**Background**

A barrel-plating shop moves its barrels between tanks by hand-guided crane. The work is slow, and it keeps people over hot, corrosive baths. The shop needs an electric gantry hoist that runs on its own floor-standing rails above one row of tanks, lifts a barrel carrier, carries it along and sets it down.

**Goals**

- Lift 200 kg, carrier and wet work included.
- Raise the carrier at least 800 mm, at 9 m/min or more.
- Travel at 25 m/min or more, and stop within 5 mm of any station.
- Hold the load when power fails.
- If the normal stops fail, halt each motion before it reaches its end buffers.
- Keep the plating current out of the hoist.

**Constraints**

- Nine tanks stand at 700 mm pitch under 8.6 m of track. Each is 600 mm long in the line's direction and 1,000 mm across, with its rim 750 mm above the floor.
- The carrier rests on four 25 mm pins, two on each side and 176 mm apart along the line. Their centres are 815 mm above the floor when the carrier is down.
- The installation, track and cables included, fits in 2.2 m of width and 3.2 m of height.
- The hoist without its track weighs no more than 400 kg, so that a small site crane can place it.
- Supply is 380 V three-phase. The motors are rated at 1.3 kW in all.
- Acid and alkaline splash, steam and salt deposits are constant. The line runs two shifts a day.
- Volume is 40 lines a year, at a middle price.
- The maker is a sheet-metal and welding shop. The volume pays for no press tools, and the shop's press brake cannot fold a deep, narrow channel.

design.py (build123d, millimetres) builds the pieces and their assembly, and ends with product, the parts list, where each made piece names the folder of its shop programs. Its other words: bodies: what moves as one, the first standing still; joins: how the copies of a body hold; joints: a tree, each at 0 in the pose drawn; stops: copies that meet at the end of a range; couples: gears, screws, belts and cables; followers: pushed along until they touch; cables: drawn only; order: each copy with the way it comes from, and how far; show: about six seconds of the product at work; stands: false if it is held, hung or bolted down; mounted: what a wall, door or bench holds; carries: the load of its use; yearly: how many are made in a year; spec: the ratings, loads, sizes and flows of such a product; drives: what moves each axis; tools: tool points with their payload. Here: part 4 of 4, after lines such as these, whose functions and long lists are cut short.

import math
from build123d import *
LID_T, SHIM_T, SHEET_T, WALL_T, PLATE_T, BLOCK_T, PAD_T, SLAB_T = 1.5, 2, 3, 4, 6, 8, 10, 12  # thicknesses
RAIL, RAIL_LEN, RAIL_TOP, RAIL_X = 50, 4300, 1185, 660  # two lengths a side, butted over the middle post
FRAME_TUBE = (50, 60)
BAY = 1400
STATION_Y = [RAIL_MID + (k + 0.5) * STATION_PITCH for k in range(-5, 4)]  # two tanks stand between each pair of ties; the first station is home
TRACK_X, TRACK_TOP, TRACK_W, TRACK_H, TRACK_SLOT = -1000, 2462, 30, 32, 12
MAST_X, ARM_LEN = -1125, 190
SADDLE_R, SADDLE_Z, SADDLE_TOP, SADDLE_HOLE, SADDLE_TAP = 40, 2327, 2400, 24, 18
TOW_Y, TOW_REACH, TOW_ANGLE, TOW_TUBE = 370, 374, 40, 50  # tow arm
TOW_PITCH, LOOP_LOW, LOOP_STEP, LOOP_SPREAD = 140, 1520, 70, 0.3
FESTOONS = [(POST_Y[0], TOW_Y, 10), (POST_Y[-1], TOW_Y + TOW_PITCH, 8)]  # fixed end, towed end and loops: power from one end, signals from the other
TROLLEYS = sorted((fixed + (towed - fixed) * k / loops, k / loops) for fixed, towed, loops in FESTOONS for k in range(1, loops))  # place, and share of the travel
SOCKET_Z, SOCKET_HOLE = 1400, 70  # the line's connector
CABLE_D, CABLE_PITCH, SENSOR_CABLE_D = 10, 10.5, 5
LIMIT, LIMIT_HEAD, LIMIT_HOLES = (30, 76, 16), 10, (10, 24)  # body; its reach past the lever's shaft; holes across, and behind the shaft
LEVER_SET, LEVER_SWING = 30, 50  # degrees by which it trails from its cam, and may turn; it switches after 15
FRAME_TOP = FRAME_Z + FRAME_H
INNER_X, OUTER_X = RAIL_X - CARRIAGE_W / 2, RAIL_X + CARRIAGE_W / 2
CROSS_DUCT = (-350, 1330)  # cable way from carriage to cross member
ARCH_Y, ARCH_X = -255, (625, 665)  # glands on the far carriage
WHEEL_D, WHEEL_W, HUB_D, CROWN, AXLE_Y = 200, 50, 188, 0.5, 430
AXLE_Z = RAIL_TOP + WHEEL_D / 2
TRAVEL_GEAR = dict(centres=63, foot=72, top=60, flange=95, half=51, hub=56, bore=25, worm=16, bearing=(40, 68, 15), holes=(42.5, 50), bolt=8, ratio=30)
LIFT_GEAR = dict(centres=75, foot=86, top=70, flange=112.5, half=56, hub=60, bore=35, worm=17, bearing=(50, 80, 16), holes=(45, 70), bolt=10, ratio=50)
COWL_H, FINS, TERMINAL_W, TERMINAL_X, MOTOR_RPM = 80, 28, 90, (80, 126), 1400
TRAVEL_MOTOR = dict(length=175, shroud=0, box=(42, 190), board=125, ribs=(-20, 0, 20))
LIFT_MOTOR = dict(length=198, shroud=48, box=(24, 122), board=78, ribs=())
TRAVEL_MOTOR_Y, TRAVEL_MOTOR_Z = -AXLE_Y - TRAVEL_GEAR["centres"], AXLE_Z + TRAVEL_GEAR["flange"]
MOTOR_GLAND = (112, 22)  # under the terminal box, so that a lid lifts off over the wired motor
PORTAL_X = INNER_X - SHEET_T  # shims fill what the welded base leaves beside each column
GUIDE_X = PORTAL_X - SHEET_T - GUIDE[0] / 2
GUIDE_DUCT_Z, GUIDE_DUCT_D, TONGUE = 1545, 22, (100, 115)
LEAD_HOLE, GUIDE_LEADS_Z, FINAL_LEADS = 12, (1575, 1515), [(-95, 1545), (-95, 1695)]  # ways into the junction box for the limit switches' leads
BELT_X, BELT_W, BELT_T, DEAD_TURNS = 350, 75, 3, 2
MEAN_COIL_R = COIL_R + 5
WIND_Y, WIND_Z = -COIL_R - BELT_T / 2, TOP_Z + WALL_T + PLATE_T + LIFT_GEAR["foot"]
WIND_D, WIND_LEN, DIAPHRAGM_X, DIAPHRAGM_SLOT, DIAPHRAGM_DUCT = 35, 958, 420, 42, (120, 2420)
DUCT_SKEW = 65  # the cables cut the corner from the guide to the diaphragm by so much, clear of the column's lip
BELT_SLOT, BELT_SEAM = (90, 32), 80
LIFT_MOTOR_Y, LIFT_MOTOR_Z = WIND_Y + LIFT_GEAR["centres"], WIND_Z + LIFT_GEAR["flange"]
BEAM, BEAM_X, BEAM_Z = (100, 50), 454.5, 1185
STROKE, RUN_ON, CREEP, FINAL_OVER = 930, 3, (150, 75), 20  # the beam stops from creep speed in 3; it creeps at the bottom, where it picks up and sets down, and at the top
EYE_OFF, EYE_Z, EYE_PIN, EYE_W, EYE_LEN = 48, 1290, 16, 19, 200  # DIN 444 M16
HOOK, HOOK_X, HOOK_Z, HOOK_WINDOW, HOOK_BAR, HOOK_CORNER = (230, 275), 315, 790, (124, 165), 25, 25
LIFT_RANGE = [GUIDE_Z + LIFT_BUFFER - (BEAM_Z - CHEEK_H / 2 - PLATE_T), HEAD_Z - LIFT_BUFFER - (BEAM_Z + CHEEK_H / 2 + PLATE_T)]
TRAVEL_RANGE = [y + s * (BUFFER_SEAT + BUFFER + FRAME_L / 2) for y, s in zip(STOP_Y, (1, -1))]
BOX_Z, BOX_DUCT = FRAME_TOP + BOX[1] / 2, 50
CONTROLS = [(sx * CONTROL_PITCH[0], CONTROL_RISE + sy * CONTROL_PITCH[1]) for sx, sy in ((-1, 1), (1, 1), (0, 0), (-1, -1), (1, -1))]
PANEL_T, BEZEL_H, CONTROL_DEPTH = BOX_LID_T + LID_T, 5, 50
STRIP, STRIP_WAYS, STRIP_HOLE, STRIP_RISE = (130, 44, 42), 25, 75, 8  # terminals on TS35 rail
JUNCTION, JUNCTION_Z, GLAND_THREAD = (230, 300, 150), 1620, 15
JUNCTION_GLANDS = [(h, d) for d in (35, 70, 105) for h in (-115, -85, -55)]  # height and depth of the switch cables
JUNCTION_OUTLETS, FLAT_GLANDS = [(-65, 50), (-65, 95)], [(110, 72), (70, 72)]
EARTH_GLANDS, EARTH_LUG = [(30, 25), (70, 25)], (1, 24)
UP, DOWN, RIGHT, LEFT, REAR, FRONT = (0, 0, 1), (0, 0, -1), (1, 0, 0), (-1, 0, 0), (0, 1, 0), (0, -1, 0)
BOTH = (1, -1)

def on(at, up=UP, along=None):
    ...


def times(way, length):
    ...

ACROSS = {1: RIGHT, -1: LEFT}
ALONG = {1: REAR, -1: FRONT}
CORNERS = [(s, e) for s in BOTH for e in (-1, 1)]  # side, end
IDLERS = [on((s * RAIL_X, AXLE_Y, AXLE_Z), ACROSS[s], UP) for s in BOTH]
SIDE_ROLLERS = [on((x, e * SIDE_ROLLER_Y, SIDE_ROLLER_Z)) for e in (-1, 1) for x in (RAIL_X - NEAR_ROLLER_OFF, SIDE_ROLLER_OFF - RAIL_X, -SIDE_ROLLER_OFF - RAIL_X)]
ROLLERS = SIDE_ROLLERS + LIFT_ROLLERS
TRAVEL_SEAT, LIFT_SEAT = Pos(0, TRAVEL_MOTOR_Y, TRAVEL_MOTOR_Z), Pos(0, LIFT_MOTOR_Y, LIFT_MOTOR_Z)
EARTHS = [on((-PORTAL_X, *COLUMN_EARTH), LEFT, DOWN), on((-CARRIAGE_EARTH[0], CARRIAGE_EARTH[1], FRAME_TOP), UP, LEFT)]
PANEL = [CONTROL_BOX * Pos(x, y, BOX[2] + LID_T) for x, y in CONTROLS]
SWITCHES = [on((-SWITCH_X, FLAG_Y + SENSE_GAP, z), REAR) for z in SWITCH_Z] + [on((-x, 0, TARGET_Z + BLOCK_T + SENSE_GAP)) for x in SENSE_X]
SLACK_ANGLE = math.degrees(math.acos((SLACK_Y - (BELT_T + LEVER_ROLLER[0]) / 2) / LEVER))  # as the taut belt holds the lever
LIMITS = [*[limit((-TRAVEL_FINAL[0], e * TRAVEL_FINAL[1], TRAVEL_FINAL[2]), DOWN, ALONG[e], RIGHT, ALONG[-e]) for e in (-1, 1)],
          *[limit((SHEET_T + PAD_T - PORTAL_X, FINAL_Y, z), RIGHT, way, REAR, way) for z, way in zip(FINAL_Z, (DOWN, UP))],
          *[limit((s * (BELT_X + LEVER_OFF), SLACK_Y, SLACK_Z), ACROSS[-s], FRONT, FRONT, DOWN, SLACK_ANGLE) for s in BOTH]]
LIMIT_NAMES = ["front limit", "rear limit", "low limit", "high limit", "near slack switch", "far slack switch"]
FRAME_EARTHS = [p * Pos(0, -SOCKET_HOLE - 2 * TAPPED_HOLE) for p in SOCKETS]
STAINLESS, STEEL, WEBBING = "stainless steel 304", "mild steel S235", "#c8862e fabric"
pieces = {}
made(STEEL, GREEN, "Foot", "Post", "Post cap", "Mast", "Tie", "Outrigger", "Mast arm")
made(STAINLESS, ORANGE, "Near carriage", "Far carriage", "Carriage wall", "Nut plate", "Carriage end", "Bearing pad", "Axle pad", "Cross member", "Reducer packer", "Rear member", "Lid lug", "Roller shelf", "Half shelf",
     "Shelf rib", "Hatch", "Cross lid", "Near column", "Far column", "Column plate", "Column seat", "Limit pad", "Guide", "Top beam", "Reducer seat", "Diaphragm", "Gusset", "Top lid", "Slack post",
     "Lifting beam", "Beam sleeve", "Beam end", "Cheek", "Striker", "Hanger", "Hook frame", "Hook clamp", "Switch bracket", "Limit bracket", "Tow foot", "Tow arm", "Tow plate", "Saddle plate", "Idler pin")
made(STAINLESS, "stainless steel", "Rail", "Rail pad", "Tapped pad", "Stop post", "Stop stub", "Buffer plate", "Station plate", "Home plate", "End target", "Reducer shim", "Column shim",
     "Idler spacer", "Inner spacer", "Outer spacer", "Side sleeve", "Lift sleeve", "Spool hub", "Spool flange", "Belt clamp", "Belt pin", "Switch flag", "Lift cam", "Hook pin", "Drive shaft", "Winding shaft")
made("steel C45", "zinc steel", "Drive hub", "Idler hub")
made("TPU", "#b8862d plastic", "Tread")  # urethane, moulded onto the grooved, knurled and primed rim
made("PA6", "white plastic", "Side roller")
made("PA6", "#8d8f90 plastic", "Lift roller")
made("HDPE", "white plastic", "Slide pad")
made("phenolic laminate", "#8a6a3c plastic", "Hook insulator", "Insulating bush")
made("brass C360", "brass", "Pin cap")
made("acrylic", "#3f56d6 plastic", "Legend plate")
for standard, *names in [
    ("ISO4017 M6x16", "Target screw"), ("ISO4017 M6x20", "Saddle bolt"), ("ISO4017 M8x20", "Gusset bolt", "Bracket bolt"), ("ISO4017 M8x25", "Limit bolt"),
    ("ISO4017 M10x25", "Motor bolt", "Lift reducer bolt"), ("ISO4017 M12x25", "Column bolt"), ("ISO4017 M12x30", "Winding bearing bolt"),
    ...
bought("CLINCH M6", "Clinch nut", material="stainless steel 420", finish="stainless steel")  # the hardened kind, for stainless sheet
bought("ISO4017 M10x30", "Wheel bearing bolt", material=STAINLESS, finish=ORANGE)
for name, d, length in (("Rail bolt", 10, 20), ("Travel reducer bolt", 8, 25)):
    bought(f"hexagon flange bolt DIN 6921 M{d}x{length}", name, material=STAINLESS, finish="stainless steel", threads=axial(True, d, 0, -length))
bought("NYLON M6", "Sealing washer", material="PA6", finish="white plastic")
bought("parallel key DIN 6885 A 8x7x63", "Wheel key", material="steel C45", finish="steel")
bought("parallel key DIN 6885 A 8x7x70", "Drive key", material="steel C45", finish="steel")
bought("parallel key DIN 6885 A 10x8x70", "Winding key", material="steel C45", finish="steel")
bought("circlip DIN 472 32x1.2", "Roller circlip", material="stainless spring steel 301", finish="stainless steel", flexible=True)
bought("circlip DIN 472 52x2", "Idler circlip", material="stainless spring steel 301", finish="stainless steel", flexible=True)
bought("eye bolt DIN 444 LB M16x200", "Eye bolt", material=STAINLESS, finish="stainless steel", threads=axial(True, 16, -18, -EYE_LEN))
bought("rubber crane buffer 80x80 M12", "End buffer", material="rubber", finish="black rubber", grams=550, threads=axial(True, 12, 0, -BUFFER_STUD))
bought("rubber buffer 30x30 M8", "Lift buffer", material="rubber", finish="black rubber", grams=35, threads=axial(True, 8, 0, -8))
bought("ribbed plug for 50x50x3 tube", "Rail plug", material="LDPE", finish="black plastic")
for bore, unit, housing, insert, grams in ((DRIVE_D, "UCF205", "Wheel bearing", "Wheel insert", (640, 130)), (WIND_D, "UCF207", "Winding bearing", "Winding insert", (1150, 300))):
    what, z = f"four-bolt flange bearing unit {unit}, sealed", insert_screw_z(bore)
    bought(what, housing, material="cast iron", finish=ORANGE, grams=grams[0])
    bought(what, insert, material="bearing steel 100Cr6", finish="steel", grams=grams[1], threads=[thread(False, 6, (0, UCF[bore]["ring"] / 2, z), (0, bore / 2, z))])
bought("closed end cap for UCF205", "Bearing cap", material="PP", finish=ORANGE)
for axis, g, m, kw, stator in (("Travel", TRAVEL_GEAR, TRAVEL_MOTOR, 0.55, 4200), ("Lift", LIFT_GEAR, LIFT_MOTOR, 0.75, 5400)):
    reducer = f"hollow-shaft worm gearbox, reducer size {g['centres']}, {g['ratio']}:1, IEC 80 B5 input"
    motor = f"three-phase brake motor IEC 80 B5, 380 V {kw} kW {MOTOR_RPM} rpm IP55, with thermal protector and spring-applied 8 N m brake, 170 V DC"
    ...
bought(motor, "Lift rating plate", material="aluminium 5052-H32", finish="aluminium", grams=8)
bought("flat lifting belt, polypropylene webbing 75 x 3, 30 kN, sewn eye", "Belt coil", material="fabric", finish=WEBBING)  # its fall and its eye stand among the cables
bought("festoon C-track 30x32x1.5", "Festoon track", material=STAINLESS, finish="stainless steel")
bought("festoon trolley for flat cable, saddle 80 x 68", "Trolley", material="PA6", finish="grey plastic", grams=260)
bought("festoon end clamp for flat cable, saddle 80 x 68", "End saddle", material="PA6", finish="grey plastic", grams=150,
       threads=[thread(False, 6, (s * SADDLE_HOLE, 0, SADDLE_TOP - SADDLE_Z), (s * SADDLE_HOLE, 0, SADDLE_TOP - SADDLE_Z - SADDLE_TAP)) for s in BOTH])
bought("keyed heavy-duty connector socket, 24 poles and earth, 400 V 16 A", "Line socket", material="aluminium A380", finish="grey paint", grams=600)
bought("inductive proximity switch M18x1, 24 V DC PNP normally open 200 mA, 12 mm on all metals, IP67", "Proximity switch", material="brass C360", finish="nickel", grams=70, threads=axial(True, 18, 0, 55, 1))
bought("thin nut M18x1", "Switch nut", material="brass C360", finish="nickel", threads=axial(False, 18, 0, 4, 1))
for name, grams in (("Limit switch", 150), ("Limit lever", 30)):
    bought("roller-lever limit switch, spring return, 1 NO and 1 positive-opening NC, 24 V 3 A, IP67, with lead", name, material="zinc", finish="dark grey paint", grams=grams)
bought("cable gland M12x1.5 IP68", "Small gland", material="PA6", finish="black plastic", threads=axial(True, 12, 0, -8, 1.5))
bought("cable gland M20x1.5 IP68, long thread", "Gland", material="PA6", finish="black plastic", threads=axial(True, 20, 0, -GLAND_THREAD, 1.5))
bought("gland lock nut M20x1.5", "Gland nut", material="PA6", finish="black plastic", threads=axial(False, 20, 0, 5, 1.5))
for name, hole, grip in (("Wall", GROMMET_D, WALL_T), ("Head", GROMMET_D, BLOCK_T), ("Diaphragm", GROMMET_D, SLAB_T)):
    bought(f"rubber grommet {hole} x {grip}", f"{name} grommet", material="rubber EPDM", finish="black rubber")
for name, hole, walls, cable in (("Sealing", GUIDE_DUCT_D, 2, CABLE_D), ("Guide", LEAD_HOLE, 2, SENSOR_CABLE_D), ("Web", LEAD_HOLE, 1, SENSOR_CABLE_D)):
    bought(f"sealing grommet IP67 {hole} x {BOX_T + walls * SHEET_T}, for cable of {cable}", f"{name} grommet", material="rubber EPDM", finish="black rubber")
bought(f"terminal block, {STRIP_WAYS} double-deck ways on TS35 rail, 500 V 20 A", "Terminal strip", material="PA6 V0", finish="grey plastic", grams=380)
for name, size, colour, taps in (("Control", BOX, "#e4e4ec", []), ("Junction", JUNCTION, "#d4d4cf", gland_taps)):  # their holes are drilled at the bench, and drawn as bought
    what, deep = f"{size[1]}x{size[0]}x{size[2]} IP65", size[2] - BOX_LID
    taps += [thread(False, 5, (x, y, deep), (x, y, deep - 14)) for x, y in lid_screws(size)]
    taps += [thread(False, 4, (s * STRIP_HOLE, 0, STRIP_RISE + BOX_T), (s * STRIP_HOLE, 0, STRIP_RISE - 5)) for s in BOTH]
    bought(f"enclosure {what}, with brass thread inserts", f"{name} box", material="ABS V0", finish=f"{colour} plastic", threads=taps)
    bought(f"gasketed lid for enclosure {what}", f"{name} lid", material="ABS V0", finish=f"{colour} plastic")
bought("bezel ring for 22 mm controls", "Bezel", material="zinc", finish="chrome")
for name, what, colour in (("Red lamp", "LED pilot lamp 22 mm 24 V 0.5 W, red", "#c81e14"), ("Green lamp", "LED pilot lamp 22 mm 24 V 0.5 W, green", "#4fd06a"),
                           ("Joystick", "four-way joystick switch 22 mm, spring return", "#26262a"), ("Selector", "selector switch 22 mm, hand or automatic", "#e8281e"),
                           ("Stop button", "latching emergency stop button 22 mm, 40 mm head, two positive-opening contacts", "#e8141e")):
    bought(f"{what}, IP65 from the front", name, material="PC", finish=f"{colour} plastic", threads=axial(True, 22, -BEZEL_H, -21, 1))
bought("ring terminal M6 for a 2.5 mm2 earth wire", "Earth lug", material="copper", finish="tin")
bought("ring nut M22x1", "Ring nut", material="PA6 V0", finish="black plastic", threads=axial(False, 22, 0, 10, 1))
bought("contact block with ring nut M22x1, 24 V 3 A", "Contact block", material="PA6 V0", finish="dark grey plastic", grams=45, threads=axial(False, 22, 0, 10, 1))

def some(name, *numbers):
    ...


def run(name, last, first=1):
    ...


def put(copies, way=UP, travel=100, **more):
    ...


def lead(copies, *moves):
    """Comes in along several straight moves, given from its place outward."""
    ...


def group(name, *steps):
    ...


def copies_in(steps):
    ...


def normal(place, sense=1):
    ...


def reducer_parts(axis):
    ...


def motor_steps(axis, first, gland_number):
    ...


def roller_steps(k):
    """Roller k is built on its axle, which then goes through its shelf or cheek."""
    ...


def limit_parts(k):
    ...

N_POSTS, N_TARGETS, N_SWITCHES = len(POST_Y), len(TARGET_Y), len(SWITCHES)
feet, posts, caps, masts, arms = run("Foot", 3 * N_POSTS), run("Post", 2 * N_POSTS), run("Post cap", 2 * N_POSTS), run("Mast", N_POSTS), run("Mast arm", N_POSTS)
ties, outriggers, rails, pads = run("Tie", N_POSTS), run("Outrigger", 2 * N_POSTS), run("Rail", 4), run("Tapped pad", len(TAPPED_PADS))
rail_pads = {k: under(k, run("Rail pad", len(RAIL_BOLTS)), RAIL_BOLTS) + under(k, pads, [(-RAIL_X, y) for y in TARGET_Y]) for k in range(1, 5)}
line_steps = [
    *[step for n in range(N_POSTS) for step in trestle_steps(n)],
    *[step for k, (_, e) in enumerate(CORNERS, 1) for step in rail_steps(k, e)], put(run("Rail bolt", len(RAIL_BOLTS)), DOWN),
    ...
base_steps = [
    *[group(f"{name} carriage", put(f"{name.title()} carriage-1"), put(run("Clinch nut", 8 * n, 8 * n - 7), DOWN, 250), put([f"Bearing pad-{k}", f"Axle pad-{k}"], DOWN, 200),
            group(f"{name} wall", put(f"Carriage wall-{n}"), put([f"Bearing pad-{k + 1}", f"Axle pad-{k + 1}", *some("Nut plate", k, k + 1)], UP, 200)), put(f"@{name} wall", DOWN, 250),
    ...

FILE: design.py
beam_steps = [
    put("Lifting beam-1"), put(run("Beam sleeve", 4), UP, 150), put("Beam end-1", RIGHT), put("Beam end-2", LEFT), put(some("Cheek", 1, 3), FRONT), put(some("Cheek", 2, 4), REAR), put(run("Hanger", 2), DOWN, 150),
    put(run("Striker", 4), DOWN), put(run("Striker", 8, 5)), put("Lift cam-1", LEFT), put(run("Cam screw", 2), LEFT), put(run("Slide pad", 2), UP, 200), put(run("Pad bolt", 4), FRONT), put(run("Pad nut", 4), REAR),
    *[step for k in range(7, 15) for step in roller_steps(k)],
    put(run("Adjuster washer", 4)), *[step for k in range(1, 5) for step in (group(f"adjuster {k}", put(f"Eye bolt-{k}"), put(f"Jam nut-{k}", DOWN, 220)), put(f"@adjuster {k}", UP, 220))],
    put(run("Adjuster washer", 8, 5), DOWN), put(run("Adjuster nut", 4), DOWN),
    *[step for k, s in ((1, 1), (2, -1)) for pair, bolts in [((2 * k - 1, 2 * k), range(4 * k - 3, 4 * k + 1))] for step in (
        put(some("Insulating bush", *bolts), ACROSS[s]), put(f"Hook insulator-{pair[0]}", ACROSS[-s]), put(f"Hook insulator-{pair[1]}", ACROSS[s]), put(f"Hook frame-{k}", ACROSS[-s]),
        put(some("Hook bolt", *bolts), ACROSS[-s]), put(f"Hook clamp-{k}", ACROSS[s]), put(some("Hook nut", *bolts), ACROSS[s]), put(some("Hook pin", *pair), ACROSS[-s]), put(some("Pin nut", *pair), ACROSS[s]),
        put(some("Pin cap", *pair), ACROSS[-s]))],
]
winder_steps = [
    put("Winding shaft-1"), put("Winding key-2"), put(reducer_parts("Lift"), RIGHT, 600), put(some("Winding key", 1, 3)),
    *[step for k, s in ((1, 1), (2, -1)) for step in (
        group(f"spool {k}", put(f"Spool hub-{k}"), put(f"Spool flange-{2 * k - 1}", ACROSS[s]), put(f"Spool flange-{2 * k}", ACROSS[-s]),
              put(f"Belt clamp-{k}", DOWN), put(run("Clamp screw", 3 * k, 3 * k - 2), DOWN), {"put": [f"Belt coil-{k}"], "in_place": "wound"}),
        put(f"@spool {k}", ACROSS[s], 250))],
    put(run("Hub screw", 4, 3)), *motor_steps("Lift", 5, 7),
]
top_steps = [
    put("Top beam-1"), put(["Reducer seat-1"] + run("Slack post", 2), UP, 250), put(run("Diaphragm", 2), UP, 250), put(run("Lid lug", 8, 5)), lead("Diaphragm grommet-1", (30, 0, 0), (0, 0, 150)),
    *[lead(parts, times(ACROSS[-s], 60), (0, 0, 250)) for k, s in ((5, 1), (6, -1)) for parts in limit_parts(k)],
    group("winder", *winder_steps), put("@winder", UP, 250), put(run("Lift reducer bolt", 4), DOWN),
    *[step for k, s in ((1, 1), (2, -1)) for step in (put([f"Winding bearing-{k}", f"Winding insert-{k}"], ACROSS[s]), put(run("Winding bearing bolt", 4 * k, 4 * k - 3), ACROSS[s]))],
    put(some("Insert screw", 5, 6), UP, 150),
]


def gusset_steps(k, s, e):
    first = 10 * k - 9
    return [put(f"Gusset-{k}", ALONG[e]), put(run("Gusset bolt", first + 9, first), ALONG[e]),
            lead(run("Gusset nut", first + 5, first), times(ALONG[-e], 14), (0, 0, 250)), lead(run("Gusset nut", first + 9, first + 6), times(ALONG[-e], 36), times(ACROSS[-s], 250))]


final_steps = [lead(copies, (30, 0, 0), (0, 50, 0), (200, 0, 0)) for copies in (run("Limit pad", 2), *limit_parts(3), *limit_parts(4))]
portal_steps = [
    group("lifting beam", *beam_steps), put("@lifting beam"),
    *[step for k, s, name in ((1, 1, "Near"), (2, -1, "Far")) for step in (
        group(f"column {k}", put(f"{name} column-1"), put(f"Guide-{k}", ACROSS[-s], 200), put(f"Column plate-{2 * k - 1}", DOWN), put(f"Column plate-{2 * k}", UP, 250),
              put(f"Column seat-{k}", ACROSS[s]), *final_steps * (s < 0)),
        put(f"@column {k}", ACROSS[s], 200))],
    put("Head grommet-1", UP, 250), group("top beam", *top_steps), put("@top beam", UP, 250),
    *[step for k, (s, e) in enumerate(CORNERS, 1) for step in gusset_steps(k, s, e)],
    put("Belt pin-1", LEFT, 150), put("Belt pin-2", RIGHT, 150), put(run("Pin clip", 2)),
]
beam_raised = {c: [0, 0, STROKE / 2] for c in copies_in(beam_steps) + run("Belt pin", 2) + run("Pin clip", 2)}
hoist_steps = [
    group("base", *base_steps), put("@base", UP, 300), group("portal", *portal_steps), put("@portal", UP, 800),
    *[lead(some("Column shim", k, k + 2), times(ALONG[e], 100), (0, 0, -400)) for k, e in ((1, -1), (2, 1))],
    *[{**lead(run("Column bolt", k, k - 3), times(ACROSS[-s], 150), (0, 0, -800)), "aside": beam_raised} for k, s in ((4, 1), (8, -1))],
    group("tow arm", put("Tow foot-1"), put("Tow arm-1", LEFT), put("Tow plate-1"), put(some("End saddle", 3, 4), DOWN), put(run("Saddle bolt", 8, 5))),
    lead("@tow arm", (-2, 0, 0), (0, 0, -200), (0, RAIL_LEN + BAY, 0)),
    put(run("Bracket bolt", 6, 3), LEFT, 30), lead(some("Bracket nut", 7, 9), (15, 0, 0), (0, 0, 200)), put(some("Bracket nut", 8, 10), RIGHT, 200),
    *[lead(some("Lift buffer", k, k + 1), (0, 0, 10 * z), times(ACROSS[-s], 200)) for k, s, z in ((1, 1, 1), (3, -1, 1), (5, 1, -1), (7, -1, -1))],
    put("Top lid-1", UP, 400), put(run("Lid screw", 8, 5)),
    *[step for k in range(1, 5) for step in (group(f"switch {k}", put(f"Proximity switch-{k}"), put(f"Switch nut-{k + N_SWITCHES}", REAR)), put(f"@switch {k}", REAR))],
    lead(run("Switch nut", 4), (0, -30, 0), (130, 0, 0), (0, 0, -1300)),
    lead("Switch flag-1", (130, 0, 0), (0, 0, -600)), lead(run("Flag screw", 2), (100, 0, 0), (0, 0, -600)),
    put("Earth lug-1", LEFT, 200), put("Earth stud-1", LEFT, 200), put("Earth nut-1", RIGHT, 200),
    group("junction box", put("Junction box-1"), put(run("Small gland", 9), REAR), put(run("Gland", 2) + some("Small gland", 10, 11), DOWN)), put("@junction box", LEFT, 200), put("Control box-1", RIGHT, 250),
    *[step for k, s in ((1, 1), (2, -1)) for step in (
        put(run("Sealing washer", 4 * k, 4 * k - 3), ACROSS[s], 200), put(run("Box screw", 4 * k, 4 * k - 3), ACROSS[s], 200), put(run("Box nut", 4 * k, 4 * k - 3), ACROSS[-s], 200),
        put(f"Terminal strip-{k}", ACROSS[s], 200), put(run("Strip screw", 2 * k, 2 * k - 1), ACROSS[s], 200))],
    lead("Gland-5", (0, 0, 40), (150, 0, 0)), lead("Gland nut-3", (0, 0, -100), (-10, 0, 0), (0, 0, -300)), put(["Sealing grommet-1", *run("Guide grommet", 2), *run("Web grommet", 2)], LEFT, 200),
    group("control panel", put("Control lid-1"), put("Legend plate-1", RIGHT), put(run("Bezel", 5), RIGHT), put(["Red lamp-1", "Green lamp-1", "Joystick-1", "Selector-1", "Stop button-1"], RIGHT),
          put(run("Ring nut", 2) + run("Contact block", 3), LEFT, 150)), put("@control panel", RIGHT, 150), put(run("Cover screw", 4), RIGHT), put("Junction lid-1", LEFT), put(run("Cover screw", 8, 5), LEFT),
]


# ---- Joins: all welds are TIG or MIG fillets; long seams are stitched; 309L wire joins stainless to mild steel
welds = [*zip(feet, posts + masts), *zip(caps, posts), *zip(ties * 2, posts), *zip(outriggers, posts[N_POSTS:] * 2), *zip(outriggers, masts * 2), *zip(arms, masts),
         *[(pad, f"Rail-{k}") for k in rail_pads for pad in rail_pads[k]], *zip(pads[N_TARGETS:], arms + [masts[0]] * 2 + [masts[-1]] * 2),
         *zip(run("Stop post", 4), rails), *zip(run("Stop stub", 4), run("Stop post", 4)), *zip(run("Buffer plate", 4), run("Stop stub", 4)),
         ("Saddle plate-1", masts[0]), ("Saddle plate-2", masts[-1]), ("Tow plate-1", "Tow arm-1"), ("Tow arm-1", "Tow foot-1"),
         *[(part, name) for name, n, k in (("Near carriage-1", 1, 1), ("Far carriage-1", 2, 3)) for part in [f"Carriage wall-{n}", f"Bearing pad-{k}", f"Axle pad-{k}", *some("Carriage end", k, k + 1)]],
         *[(part, f"Carriage wall-{k // 2}") for k in (2, 4) for part in [f"Bearing pad-{k}", f"Axle pad-{k}", *some("Carriage end", k - 1, k), *some("Nut plate", k - 1, k), "Cross member-1", "Rear member-1"]],
         *zip(run("Half shelf", 2) + run("Roller shelf", 2), run("Carriage end", 4)),
         *[(f"Shelf rib-{n}", part) for k, plate, end in ((1, "Half shelf-1", 1), (3, "Roller shelf-1", 3), (5, "Half shelf-2", 2), (7, "Roller shelf-2", 4)) for n in (k, k + 1) for part in (plate, f"Carriage end-{end}")],
         *[(part, "Cross member-1") for part in run("Lid lug", 4) + ["Reducer packer-1"]], *[(part, "Top beam-1") for part in run("Lid lug", 8, 5) + run("Diaphragm", 2) + run("Slack post", 2) + ["Reducer seat-1"]],
         *[(part, name) for name, k in (("Near column-1", 1), ("Far column-1", 2)) for part in [f"Guide-{k}", f"Column seat-{k}"] + some("Column plate", 2 * k - 1, 2 * k)],
         *[(pad, "Far column-1") for pad in run("Limit pad", 2)], *zip(run("Striker", 8), run("Cheek", 4) * 2),
         *[(part, "Lifting beam-1") for part in run("Beam sleeve", 4) + run("Beam end", 2) + run("Cheek", 4) + run("Hanger", 2)], *zip(run("Spool flange", 4), some("Spool hub", 1, 1, 2, 2))]
rollers = run("Side roller", 6) + run("Lift roller", 8)
presses = [*zip(run("Roller outer ring", 14), rollers), *zip(run("Idler outer ring", 4), some("Idler hub", 1, 1, 2, 2)), *zip(run("Pin cap", 4), run("Hook pin", 4)),
           *zip(run("Rail plug", 8), run("Stop post", 4) + rails), *zip(run("Bearing cap", 2), some("Wheel bearing", 1, 3)),
           *zip(run("Clinch nut", 16), ["Near carriage-1"] * 8 + ["Far carriage-1"] * 8)]
snaps = [*zip(run("Roller circlip", 14), rollers), *zip(run("Idler circlip", 2), run("Idler hub", 2)), *zip(run("Pin clip", 2), run("Belt pin", 2)),
         *zip(run("Wall grommet", 2), run("Carriage wall", 2)), ("Sealing grommet-1", "Guide-2"), ("Head grommet-1", "Column plate-4"), ("Diaphragm grommet-1", "Diaphragm-2"),
         *[(name, "Guide-2") for name in run("Guide grommet", 2)], *[(name, "Far column-1") for name in run("Web grommet", 2)]]

glued = [("Legend plate-1", "Control lid-1")]  # over its whole face, which seals the controls' holes
treads = zip(run("Tread", 4), run("Drive hub", 2) + run("Idler hub", 2))

# ---- Bodies and axes
moving = {
    "drive axle": ["Drive shaft-1", "Drive key-1", "Travel worm wheel-1", *run("Wheel key", 2), *run("Drive hub", 2), *run("Tread", 2), *run("Hub screw", 2),
                   *run("Inner spacer", 2), *run("Outer spacer", 2), *run("Wheel insert", 4), *run("Insert screw", 4)],
    "winding shaft": ["Winding shaft-1", "Lift worm wheel-1", *run("Winding key", 3), *run("Spool hub", 2), *run("Spool flange", 4), *run("Belt clamp", 2), *run("Clamp screw", 6), *run("Belt coil", 2),
                      *some("Hub screw", 3, 4), *run("Winding insert", 2), *some("Insert screw", 5, 6)],
    **{f"{axis.lower()} rotor": [f"{axis} {part}-1" for part in ("rotor", "worm", "brake disc", "fan")] for axis in ("Travel", "Lift")},
    **{f"idler {k}": [f"Idler hub-{k}", f"Tread-{k + 2}", f"Idler circlip-{k}", *some("Idler outer ring", 2 * k - 1, 2 * k)] for k in (1, 2)},
    **{f"roller {k}": [name, f"Roller outer ring-{k}", f"Roller circlip-{k}"] for k, name in enumerate(rollers, 1)},
    **{name: [f"Limit lever-{k}"] for k, name in enumerate(LIMIT_NAMES, 1)},
}
turning = {c for copies in moving.values() for c in copies}
lifted = [c for c in copies_in(beam_steps) if c not in turning] + [*run("Belt pin", 2), *run("Pin clip", 2), "Switch flag-1", *run("Flag screw", 2)]
bodies = {"line": ["Rail-1"], "portal": [c for c in copies_in(hoist_steps) if c not in turning and c not in lifted], "beam": lifted, **moving,
          **{f"trolley {k}": [f"Trolley-{k}"] for k in range(1, len(TROLLEYS) + 1)}}


def hinge(name, carrier, place):
    return {"name": name, "type": "hinge", "on": carrier, "moves": name, "at": list(place.position), "axis": normal(place)}


joints = [
    {"name": "travel", "type": "slide", "on": "line", "moves": "portal", "at": [0, 0, RAIL_TOP], "axis": REAR, "range": TRAVEL_RANGE, "lifts_off": True},  # it rests on its rails
    {"name": "lift", "type": "slide", "on": "portal", "moves": "beam", "at": [0, 0, BEAM_Z], "axis": UP, "range": LIFT_RANGE},  # from buffer to buffer; it works between 0 and STROKE
    hinge("drive axle", "portal", on((0, -AXLE_Y, AXLE_Z), RIGHT)), hinge("travel rotor", "portal", TRAVEL_SEAT),
    hinge("winding shaft", "portal", on((0, WIND_Y, WIND_Z), RIGHT)), hinge("lift rotor", "portal", LIFT_SEAT),
    *[hinge(f"idler {k}", "portal", place) for k, place in enumerate(IDLERS, 1)],
    *[hinge(f"roller {k}", "portal" if k <= len(SIDE_ROLLERS) else "beam", place) for k, place in enumerate(ROLLERS, 1)],
    *[{**hinge(name, "portal", on(p.position, axis)), "range": [0, LEVER_SWING]} for name, (p, _, axis) in zip(LIMIT_NAMES, LIMITS[:4])],
    *[{**hinge(name, "portal", on(p.position, axis)), "range": [LEVER_SET - SLACK_ANGLE, LEVER_SET + LEVER_SWING - SLACK_ANGLE], "holds_by": "load"} for name, (p, _, axis) in zip(LIMIT_NAMES[4:], LIMITS[4:])],
    *[{"name": f"trolley {k}", "type": "slide", "on": "line", "moves": f"trolley {k}", "at": [TRACK_X, y, TRACK_TOP - TRACK_H / 2], "axis": REAR,
       "range": times(TRAVEL_RANGE, share)} for k, (y, share) in enumerate(TROLLEYS, 1)],
]
couples = [
    {"follows": "drive axle", "drive": "travel", "between": ["Tread-1", "Rail-1"], "friction": True},
    {"follows": "travel rotor", "drive": "drive axle", "ratio": TRAVEL_GEAR["ratio"], "between": ["Travel worm-1", "Travel worm wheel-1"], "unit": True},
    {"follows": "winding shaft", "drive": "lift", "ratio": math.degrees(1 / MEAN_COIL_R), "cable": True},  # the belts wind up on a radius that grows from 57 to 66, taken at its mean
    {"follows": "lift rotor", "drive": "winding shaft", "ratio": LIFT_GEAR["ratio"], "between": ["Lift worm-1", "Lift worm wheel-1"], "unit": True},
    *[{"follows": f"idler {k}", "drive": "travel", "between": [f"Tread-{k + 2}", rail], "friction": True} for k, rail in ((1, "Rail-1"), (2, "Rail-3"))],
    # each trolley is towed when the loop before it draws out; here they share the travel evenly
    *[{"follows": f"trolley {k}", "drive": "travel", "ratio": share, "cable": True} for k, (_, share) in enumerate(TROLLEYS, 1)],
]


# ---- Cables
def route(body, radius, *corners):
    """Points along straight runs between the corners, with a bend of this radius at each."""
    corners = [Vector(c) for c in corners]
    ways = [(b - a).normalized() for a, b in zip(corners, corners[1:])]
    points = [(corners[0], ways[0])]
    for corner, a, b in zip(corners[1:], ways, ways[1:]):
        back = radius * math.tan(math.radians(a.get_angle(b)) / 2)
        points += [(corner - a * back, a), (corner + b * back, b)]
    return [[body, [round(v, 1) for v in p], [round(v, 3) for v in w]] for p, w in points + [(corners[-1], ways[-1])]]


BEND, THIN_BEND = 3.4 * CABLE_D, 4 * SENSOR_CABLE_D
STRIP_X, STRIP_TOP, STRIP_BOTTOM = -PORTAL_X - STRIP_RISE - 24, JUNCTION_Z + STRIP[1] / 2, JUNCTION_Z - STRIP[1] / 2


def festoon(n, k):
    """One of the six bundles of cores that lie side by side in a festoon's two flat cables"""
    (fixed, towed, loops), (height, depth) = FESTOONS[n], FLAT_GLANDS[n]
    pitch, off, over = (towed - fixed) / loops, (k - 2.5) * CABLE_PITCH, SADDLE_R + CABLE_D / 2 + 0.5
    e, low, x = math.copysign(1, pitch), LOOP_LOW + LOOP_STEP * (k < 3), TRACK_X + off
    socket_y = fixed - e * (FRAME_TUBE[1] / 2 + BLOCK_T + 30)
    carriers = ["line", *[f"trolley {i}" for i, (y, _) in enumerate(TROLLEYS, 1) if e * y < e * towed][::int(e)], "portal"]
    points = [["line", [MAST_X + off, socket_y, SOCKET_Z + z], UP] for z in (25, 120)]
    for i, body in enumerate(carriers):
        y = fixed + i * pitch
        points += [[body, [x, y - LOOP_SPREAD * pitch, low], (0, pitch / 1500, 1)]] * (i > 0)
        points += [[body, [x, y - e * over, SADDLE_Z], UP], [body, [x, y, SADDLE_Z + over], (0, e, 0)], [body, [x, y + e * over, SADDLE_Z], DOWN]]
        points += [[body, [x, y + LOOP_SPREAD * pitch, low], (0, pitch / 1500, -1)]] * (i < loops)
    x, z, wall = -PORTAL_X - depth + off, JUNCTION_Z + height, JUNCTION[0] / 2
    return points + [["portal", [x, TOW_Y + 30 * n, z + 110], (0, -0.4, -1)], ["portal", [x, wall + 60, z], FRONT], ["portal", [x, wall - 12, z], FRONT],
                     ["portal", [STRIP_X, 10.5 * (6 * n + 5 - k) - 58, STRIP_TOP], DOWN]]


def arch(k):
    """From the junction box over into the far carriage, and through its wall into the cross member."""
    x, y, z = -PORTAL_X - JUNCTION_OUTLETS[k][1], -JUNCTION_OUTLETS[k][0], CROSS_DUCT[1] + (1 - 2 * k) * (CABLE_D / 2 + 0.5)
    return [["portal", [STRIP_X, y - 12 * k - 10, STRIP_BOTTOM], DOWN],
            *route("portal", BEND, (x, y, JUNCTION_Z - JUNCTION[1] / 2 + 20), (x, y, FRAME_TOP + 8), (x, -80, FRAME_TOP + 26), (-ARCH_X[k], ARCH_Y, FRAME_TOP + 84),
                   (-ARCH_X[k], ARCH_Y, z), (-610, ARCH_Y - 45, z), (-610, CROSS_DUCT[0], z), (-400, CROSS_DUCT[0], z))], z


def into_motor(y, z, m, *corners):
    x, duct, board = MOTOR_GLAND[0], y + MOTOR_GLAND[1], z + m["board"]
    return route("portal", BEND, *corners, (x, duct, corners[-1][2]), (x, duct, board), (x, y - 14, board))


def switch_cable(k, *corners):
    """From a switch to the foot or head of its riser, and in through gland k of the junction box."""
    (height, depth), (riser, y, _) = JUNCTION_GLANDS[k], corners[-1]
    x, z = -PORTAL_X - depth, JUNCTION_Z + height
    return route("portal", THIN_BEND, *corners, (riser, y, z), (x, y, z), (x, JUNCTION[0] / 2 - 14, z)) + [["portal", [STRIP_X, 58 - 6 * k, STRIP_BOTTOM], UP]]


def proximity_cable(k):
    (x, y, z), lane = (SWITCHES[k] * Pos(0, 0, 66)).position, JUNCTION[0] / 2 + 145 - 12 * (k % 4)
    return switch_cable(k, (x, y, z), *([(x, lane, z)] if k < 4 else [(x, y, z + 90), (x, lane, z + 150)]))


def limit_lead(k):
    """The travel's limits are wired over the far carriage, the lift's along the column's corner, and the slack switches down the guide."""
    x, y, z = tail = tuple((LIMITS[k][0] * Pos(0, LIMIT_HEAD - LIMIT[1], LIMIT[2] / 2)).position)
    if k < 2:
        turn, riser, over = y - math.copysign(30, y), -OUTER_X - 18, FRAME_TOP + 25
        return switch_cable(N_SWITCHES + k, tail, (x, turn, z), (riser, turn, z), *[(riser, turn, over), (riser, 12 - turn, over)] * (y < 0))
    if k < 4:
        way, height = FINAL_LEADS[k - 2]
        return route("portal", 3 * SENSOR_CABLE_D, tail, (x, y, height), (x, way, height), (STRIP_X, way, height), (STRIP_X, way + 37, height), (STRIP_X, way + 37, (STRIP_BOTTOM, STRIP_TOP)[k - 2]))
    duct, beside = DIAPHRAGM_DUCT[0], math.copysign(8, x)
    level, drop, height = DIAPHRAGM_DUCT[1] + beside, beside - GUIDE_X, GUIDE_LEADS_Z[5 - k]
    return route("portal", THIN_BEND, tail, (x, duct, z), *[(x - 70, duct, z), (x - 150, duct, level)] * (x > 0), (DUCT_SKEW - GUIDE_X, duct, level), (drop, duct - DUCT_SKEW, level),
                 (drop, 0, level), (drop, 0, height), (STRIP_X, 0, height), *[(STRIP_X, -42, height)] * (x > 0), (STRIP_X, -42 * (x > 0), STRIP_BOTTOM))


def belt_strand(x):
    """One of the strands that lie side by side in a belt: off its coil, down, round its pin and up the seam of its eye"""
    r = (EYE_PIN + BELT_T) / 2 + 0.1
    eye = [(0, BELT_SEAM / 2, DOWN), (r, 0, DOWN), (0, -r, FRONT), (-r, 0, UP), (-BELT_T, BELT_SEAM / 2, UP), (-BELT_T, BELT_SEAM, UP)]
    return [["winding shaft", [x, WIND_Y, WIND_Z - WIND_Y], REAR], ["portal", [x, 0, WIND_Z], DOWN], *[["beam", [x, y, EYE_Z + z], way] for y, z, way in eye]]


(travel_arch, travel_z), (control_arch, control_z) = arch(0), arch(1)
lift_cable = into_motor(LIFT_MOTOR_Y, LIFT_MOTOR_Z, LIFT_MOTOR, (STRIP_X - 10, 0, STRIP_BOTTOM), (STRIP_X - 10, 0, GUIDE_DUCT_Z), (-GUIDE_X, 0, GUIDE_DUCT_Z), (-GUIDE_X, 0, DIAPHRAGM_DUCT[1]),
                        (-GUIDE_X, DIAPHRAGM_DUCT[0] - DUCT_SKEW, DIAPHRAGM_DUCT[1]), (DUCT_SKEW - GUIDE_X, *DIAPHRAGM_DUCT), (40, *DIAPHRAGM_DUCT))
travel_cable = travel_arch + into_motor(TRAVEL_MOTOR_Y, TRAVEL_MOTOR_Z, TRAVEL_MOTOR, (-300, CROSS_DUCT[0], travel_z), (MOTOR_GLAND[0], CROSS_DUCT[0], travel_z))
control_cable = control_arch + route("portal", BEND, (400, CROSS_DUCT[0], control_z), (PORTAL_X + 44, CROSS_DUCT[0], control_z), (PORTAL_X + BOX_DUCT, 0, control_z),
                                     (PORTAL_X + BOX_DUCT, 0, FRAME_TOP + 60), (PORTAL_X + 32, 0, BOX_Z - 60), (PORTAL_X + 32, 0, BOX_Z - STRIP[1] / 2))
panel_wires = [[["portal", [PORTAL_X + 20, y + lead_y, BOX_Z + math.copysign(STRIP[1] / 2, z)], times(UP, math.copysign(1, z))],
                ["portal", list((p * Pos(lead_y, 0, BEZEL_H - CONTROL_DEPTH)).position), RIGHT]] for p, (y, z) in zip(PANEL, CONTROLS) for lead_y in (-5, 5)]
EARTH_D, EARTH_BEND = 3.5, 12


def earth_wire(lug, gland_at):
    """From the terminal strip, out through its gland, to a lug."""
    x, y = -PORTAL_X - gland_at[1], -gland_at[0]
    approach, barrel = ((lug * Pos(0, -EARTH_LUG[1] - back, 2.5)).position for back in (16, 0))
    return route("portal", EARTH_BEND, (x, y, STRIP_BOTTOM), (x, y, barrel.Z), approach, barrel)


def frame_earth_wire(lug):
    """From a lug on the end mast to the earth pole of its socket."""
    return route("line", EARTH_BEND, *[(lug * Pos(*p)).position for p in ((0, -EARTH_LUG[1], 2.5), (0, -50, 2.5), (30, -50, 30), (30, 55, 30))])


earth_wires = [*map(earth_wire, EARTHS, EARTH_GLANDS), *map(frame_earth_wire, FRAME_EARTHS)]

# Supplies, from the floor cabinet (PLC, safety relay, and for each drive its own breaker, inverter, braking resistor, contactor and brake relay) through the line sockets and the festoons to the junction box:
#   Lift: 380 V 3-phase, 2.0 A (4.0 A peak), 6 A breaker -> 1.5 kW inverter -> lift contactor -> power bundle 1, 4G1.5 -> lift cable, 8G1 -> lift motor, 0.75 kW
#     It ramps between 10.7 m/min and a creep of 2, at which it picks up and sets down. Over 110% of rated torque for 0.2 s, as with a snagged barrel, it trips.
#   Travel: 380 V 3-phase, 1.6 A (3.2 A peak), 6 A breaker -> 1.5 kW inverter -> travel contactor -> power bundle 4, 4G1.5 -> travel cable, 8G1 -> travel motor, 0.55 kW
#   The inverters stay on the mains. A contactor closes before each run and opens after it; its early-break contact takes away that inverter's enable.
#   Braking resistors, 400 ohm 300 W with a thermal switch, one on each inverter's chopper, take what a sinking load or a slowing hoist gives back
#   Brakes, 170 V DC, 0.2 A each: that drive's own breaker -> the fourth pole of its contactor -> 1 A fuse -> rectifier -> brake relay, on the DC side -> power bundle 2 or 5 -> motor cable -> coil
#     Only its own inverter closes a brake relay, and only while the motor has its flux and current in all three phases. A trip, a broken core or a dead supply sets that brake in 40 ms.
#   Thermal protectors, 24 V DC, 10 mA: power bundle 3 or 6 -> the last two cores of each motor cable -> that inverter's fault input
#   Earth, the fourth core of each motor's bundle -> terminal strip -> both motors, and a stud each on the far column and the far carriage; each socket earths the line frame
#   24 V DC, 0.8 A, 2 A fuse -> two cores of signal bundle 1 -> terminal strip -> all switches and lamps
#   Stop button, two channels of 30 mA, watched for shorts by the safety relay -> signal bundle 2 -> control cable; open, it drops both contactors, and so both drives and both brakes
#   Limit switches, 0.2 A on 3 A contacts -> signal bundle 3. Each lies in series with the command for its own direction in the coil circuit of its drive's contactor:
#     front limit, rear limit, high limit, and for lowering the low limit with both slack switches. A trip drops that motor and sets its brake, and the joystick still drives it back.
#   Proximity switches, 10 mA each into PLC inputs -> signal bundles 4 and 5 -> the lift's low, low creep, high creep and high; the travel's slow, stop and home
#     By hand as in automatic, the PLC allows travel only at the low or the high switch, and lowering only on a station.
#     After a loss of power or count the hoist lifts, creeps forward to the home plate, and counts the stations from there.
#   Joystick, selector and the two lamps, 0.1 A, PLC -> signal bundle 6 and the three spare cores of 1 and 5 -> control cable, 14 x 0.5
cables = [*[{"d": CABLE_D, "finish": "#f04a1e plastic" if k > 2 else "#f5921e plastic", "through": festoon(n, k)} for n in (0, 1) for k in range(6)],
          *[{"d": CABLE_D, "finish": "black rubber", "through": points} for points in (lift_cable, travel_cable, control_cable)],
          *[{"d": SENSOR_CABLE_D, "finish": "black rubber", "through": points} for points in (*map(proximity_cable, range(N_SWITCHES)), *map(limit_lead, range(len(LIMITS))))],
          *[{"d": BELT_T, "finish": WEBBING, "through": belt_strand(s * BELT_X + x)} for s in BOTH for x in range((BELT_T - BELT_W) // 2, BELT_W // 2, BELT_T)],
          *[{"d": 3, "finish": "blue plastic", "through": points} for points in panel_wires], *[{"d": EARTH_D, "finish": "green yellow plastic", "through": points} for points in earth_wires]]

# ---- Ratings: torque through the worm gears at 72% and 69%
PAYLOAD_KG = 200


def drive(joint, axis, watts, gear, efficiency, radius):
    force = watts / (MOTOR_RPM * math.tau / 60) * gear["ratio"] * efficiency / (radius / 1000)
    return {"joint": joint, "by": [f"{axis} stator-1", f"{axis} rotor-1"], "rated": round(force, -1), "peak": round(2 * force, -1),
            "speed": round(MOTOR_RPM / 60 / gear["ratio"] * math.tau * radius), "brake": True}


product = {
    "name": "Portal hoist for an electroplating line",
    "yearly": 40,
    "pieces": pieces,
    "bodies": bodies,
    "joins": [[*pair, how] for pairs, how in ((welds, "weld"), (presses, "press"), (snaps, "snap"), (glued, "glue"), (treads, "overmould")) for pair in pairs],
    "joints": joints,
    "couples": couples,
    "stops": [{"joint": "travel", "at": TRAVEL_RANGE[0], "between": ["Carriage end-1", "End buffer-1"]}, {"joint": "travel", "at": TRAVEL_RANGE[1], "between": ["Carriage end-2", "End buffer-2"]},
              {"joint": "lift", "at": LIFT_RANGE[0], "between": ["Striker-1", "Lift buffer-1"]}, {"joint": "lift", "at": LIFT_RANGE[1], "between": ["Striker-5", "Lift buffer-5"]}],
    "followers": [{"joint": name, "between": [f"Limit lever-{k}", cam], "toward": -1} for k, (name, cam) in enumerate(zip(LIMIT_NAMES, [*run("End target", 2), "Lift cam-1", "Lift cam-1"]), 1)],
    "drives": [drive("travel", "Travel", 550, TRAVEL_GEAR, 0.72, WHEEL_D / 2), drive("lift", "Lift", 750, LIFT_GEAR, 0.69, MEAN_COIL_R)],
    "tools": [{"on": "Hook frame-1", "at": [0, 0, HOOK_Z + HOOK_BAR], "payload_kg": PAYLOAD_KG}],  # both hook frames share it
    "carries": [{"on": run("Hook pin", 4), "newtons": round(PAYLOAD_KG * 9.81)}],
    "cables": cables,
    "order": line_steps + hoist_steps,
    "show": [{"move": {"travel": STATION_Y[3]}, "seconds": 0.4}, {"move": {"lift": STROKE}, "seconds": 1.4}, {"move": {"travel": STATION_Y[5]}, "seconds": 1.2},
             {"move": {"lift": 0}, "seconds": 1.4}, {"move": {"travel": STATION_Y[1]}, "seconds": 1.6}],
    "stands": False,
    "mounted": feet,  # levelled on their jack screws, grouted, and held by two M12 floor anchors each, which are left out
    "spec": {"grams": 350_000 + 350_000, "volts": 380, "watts": 1300},
}
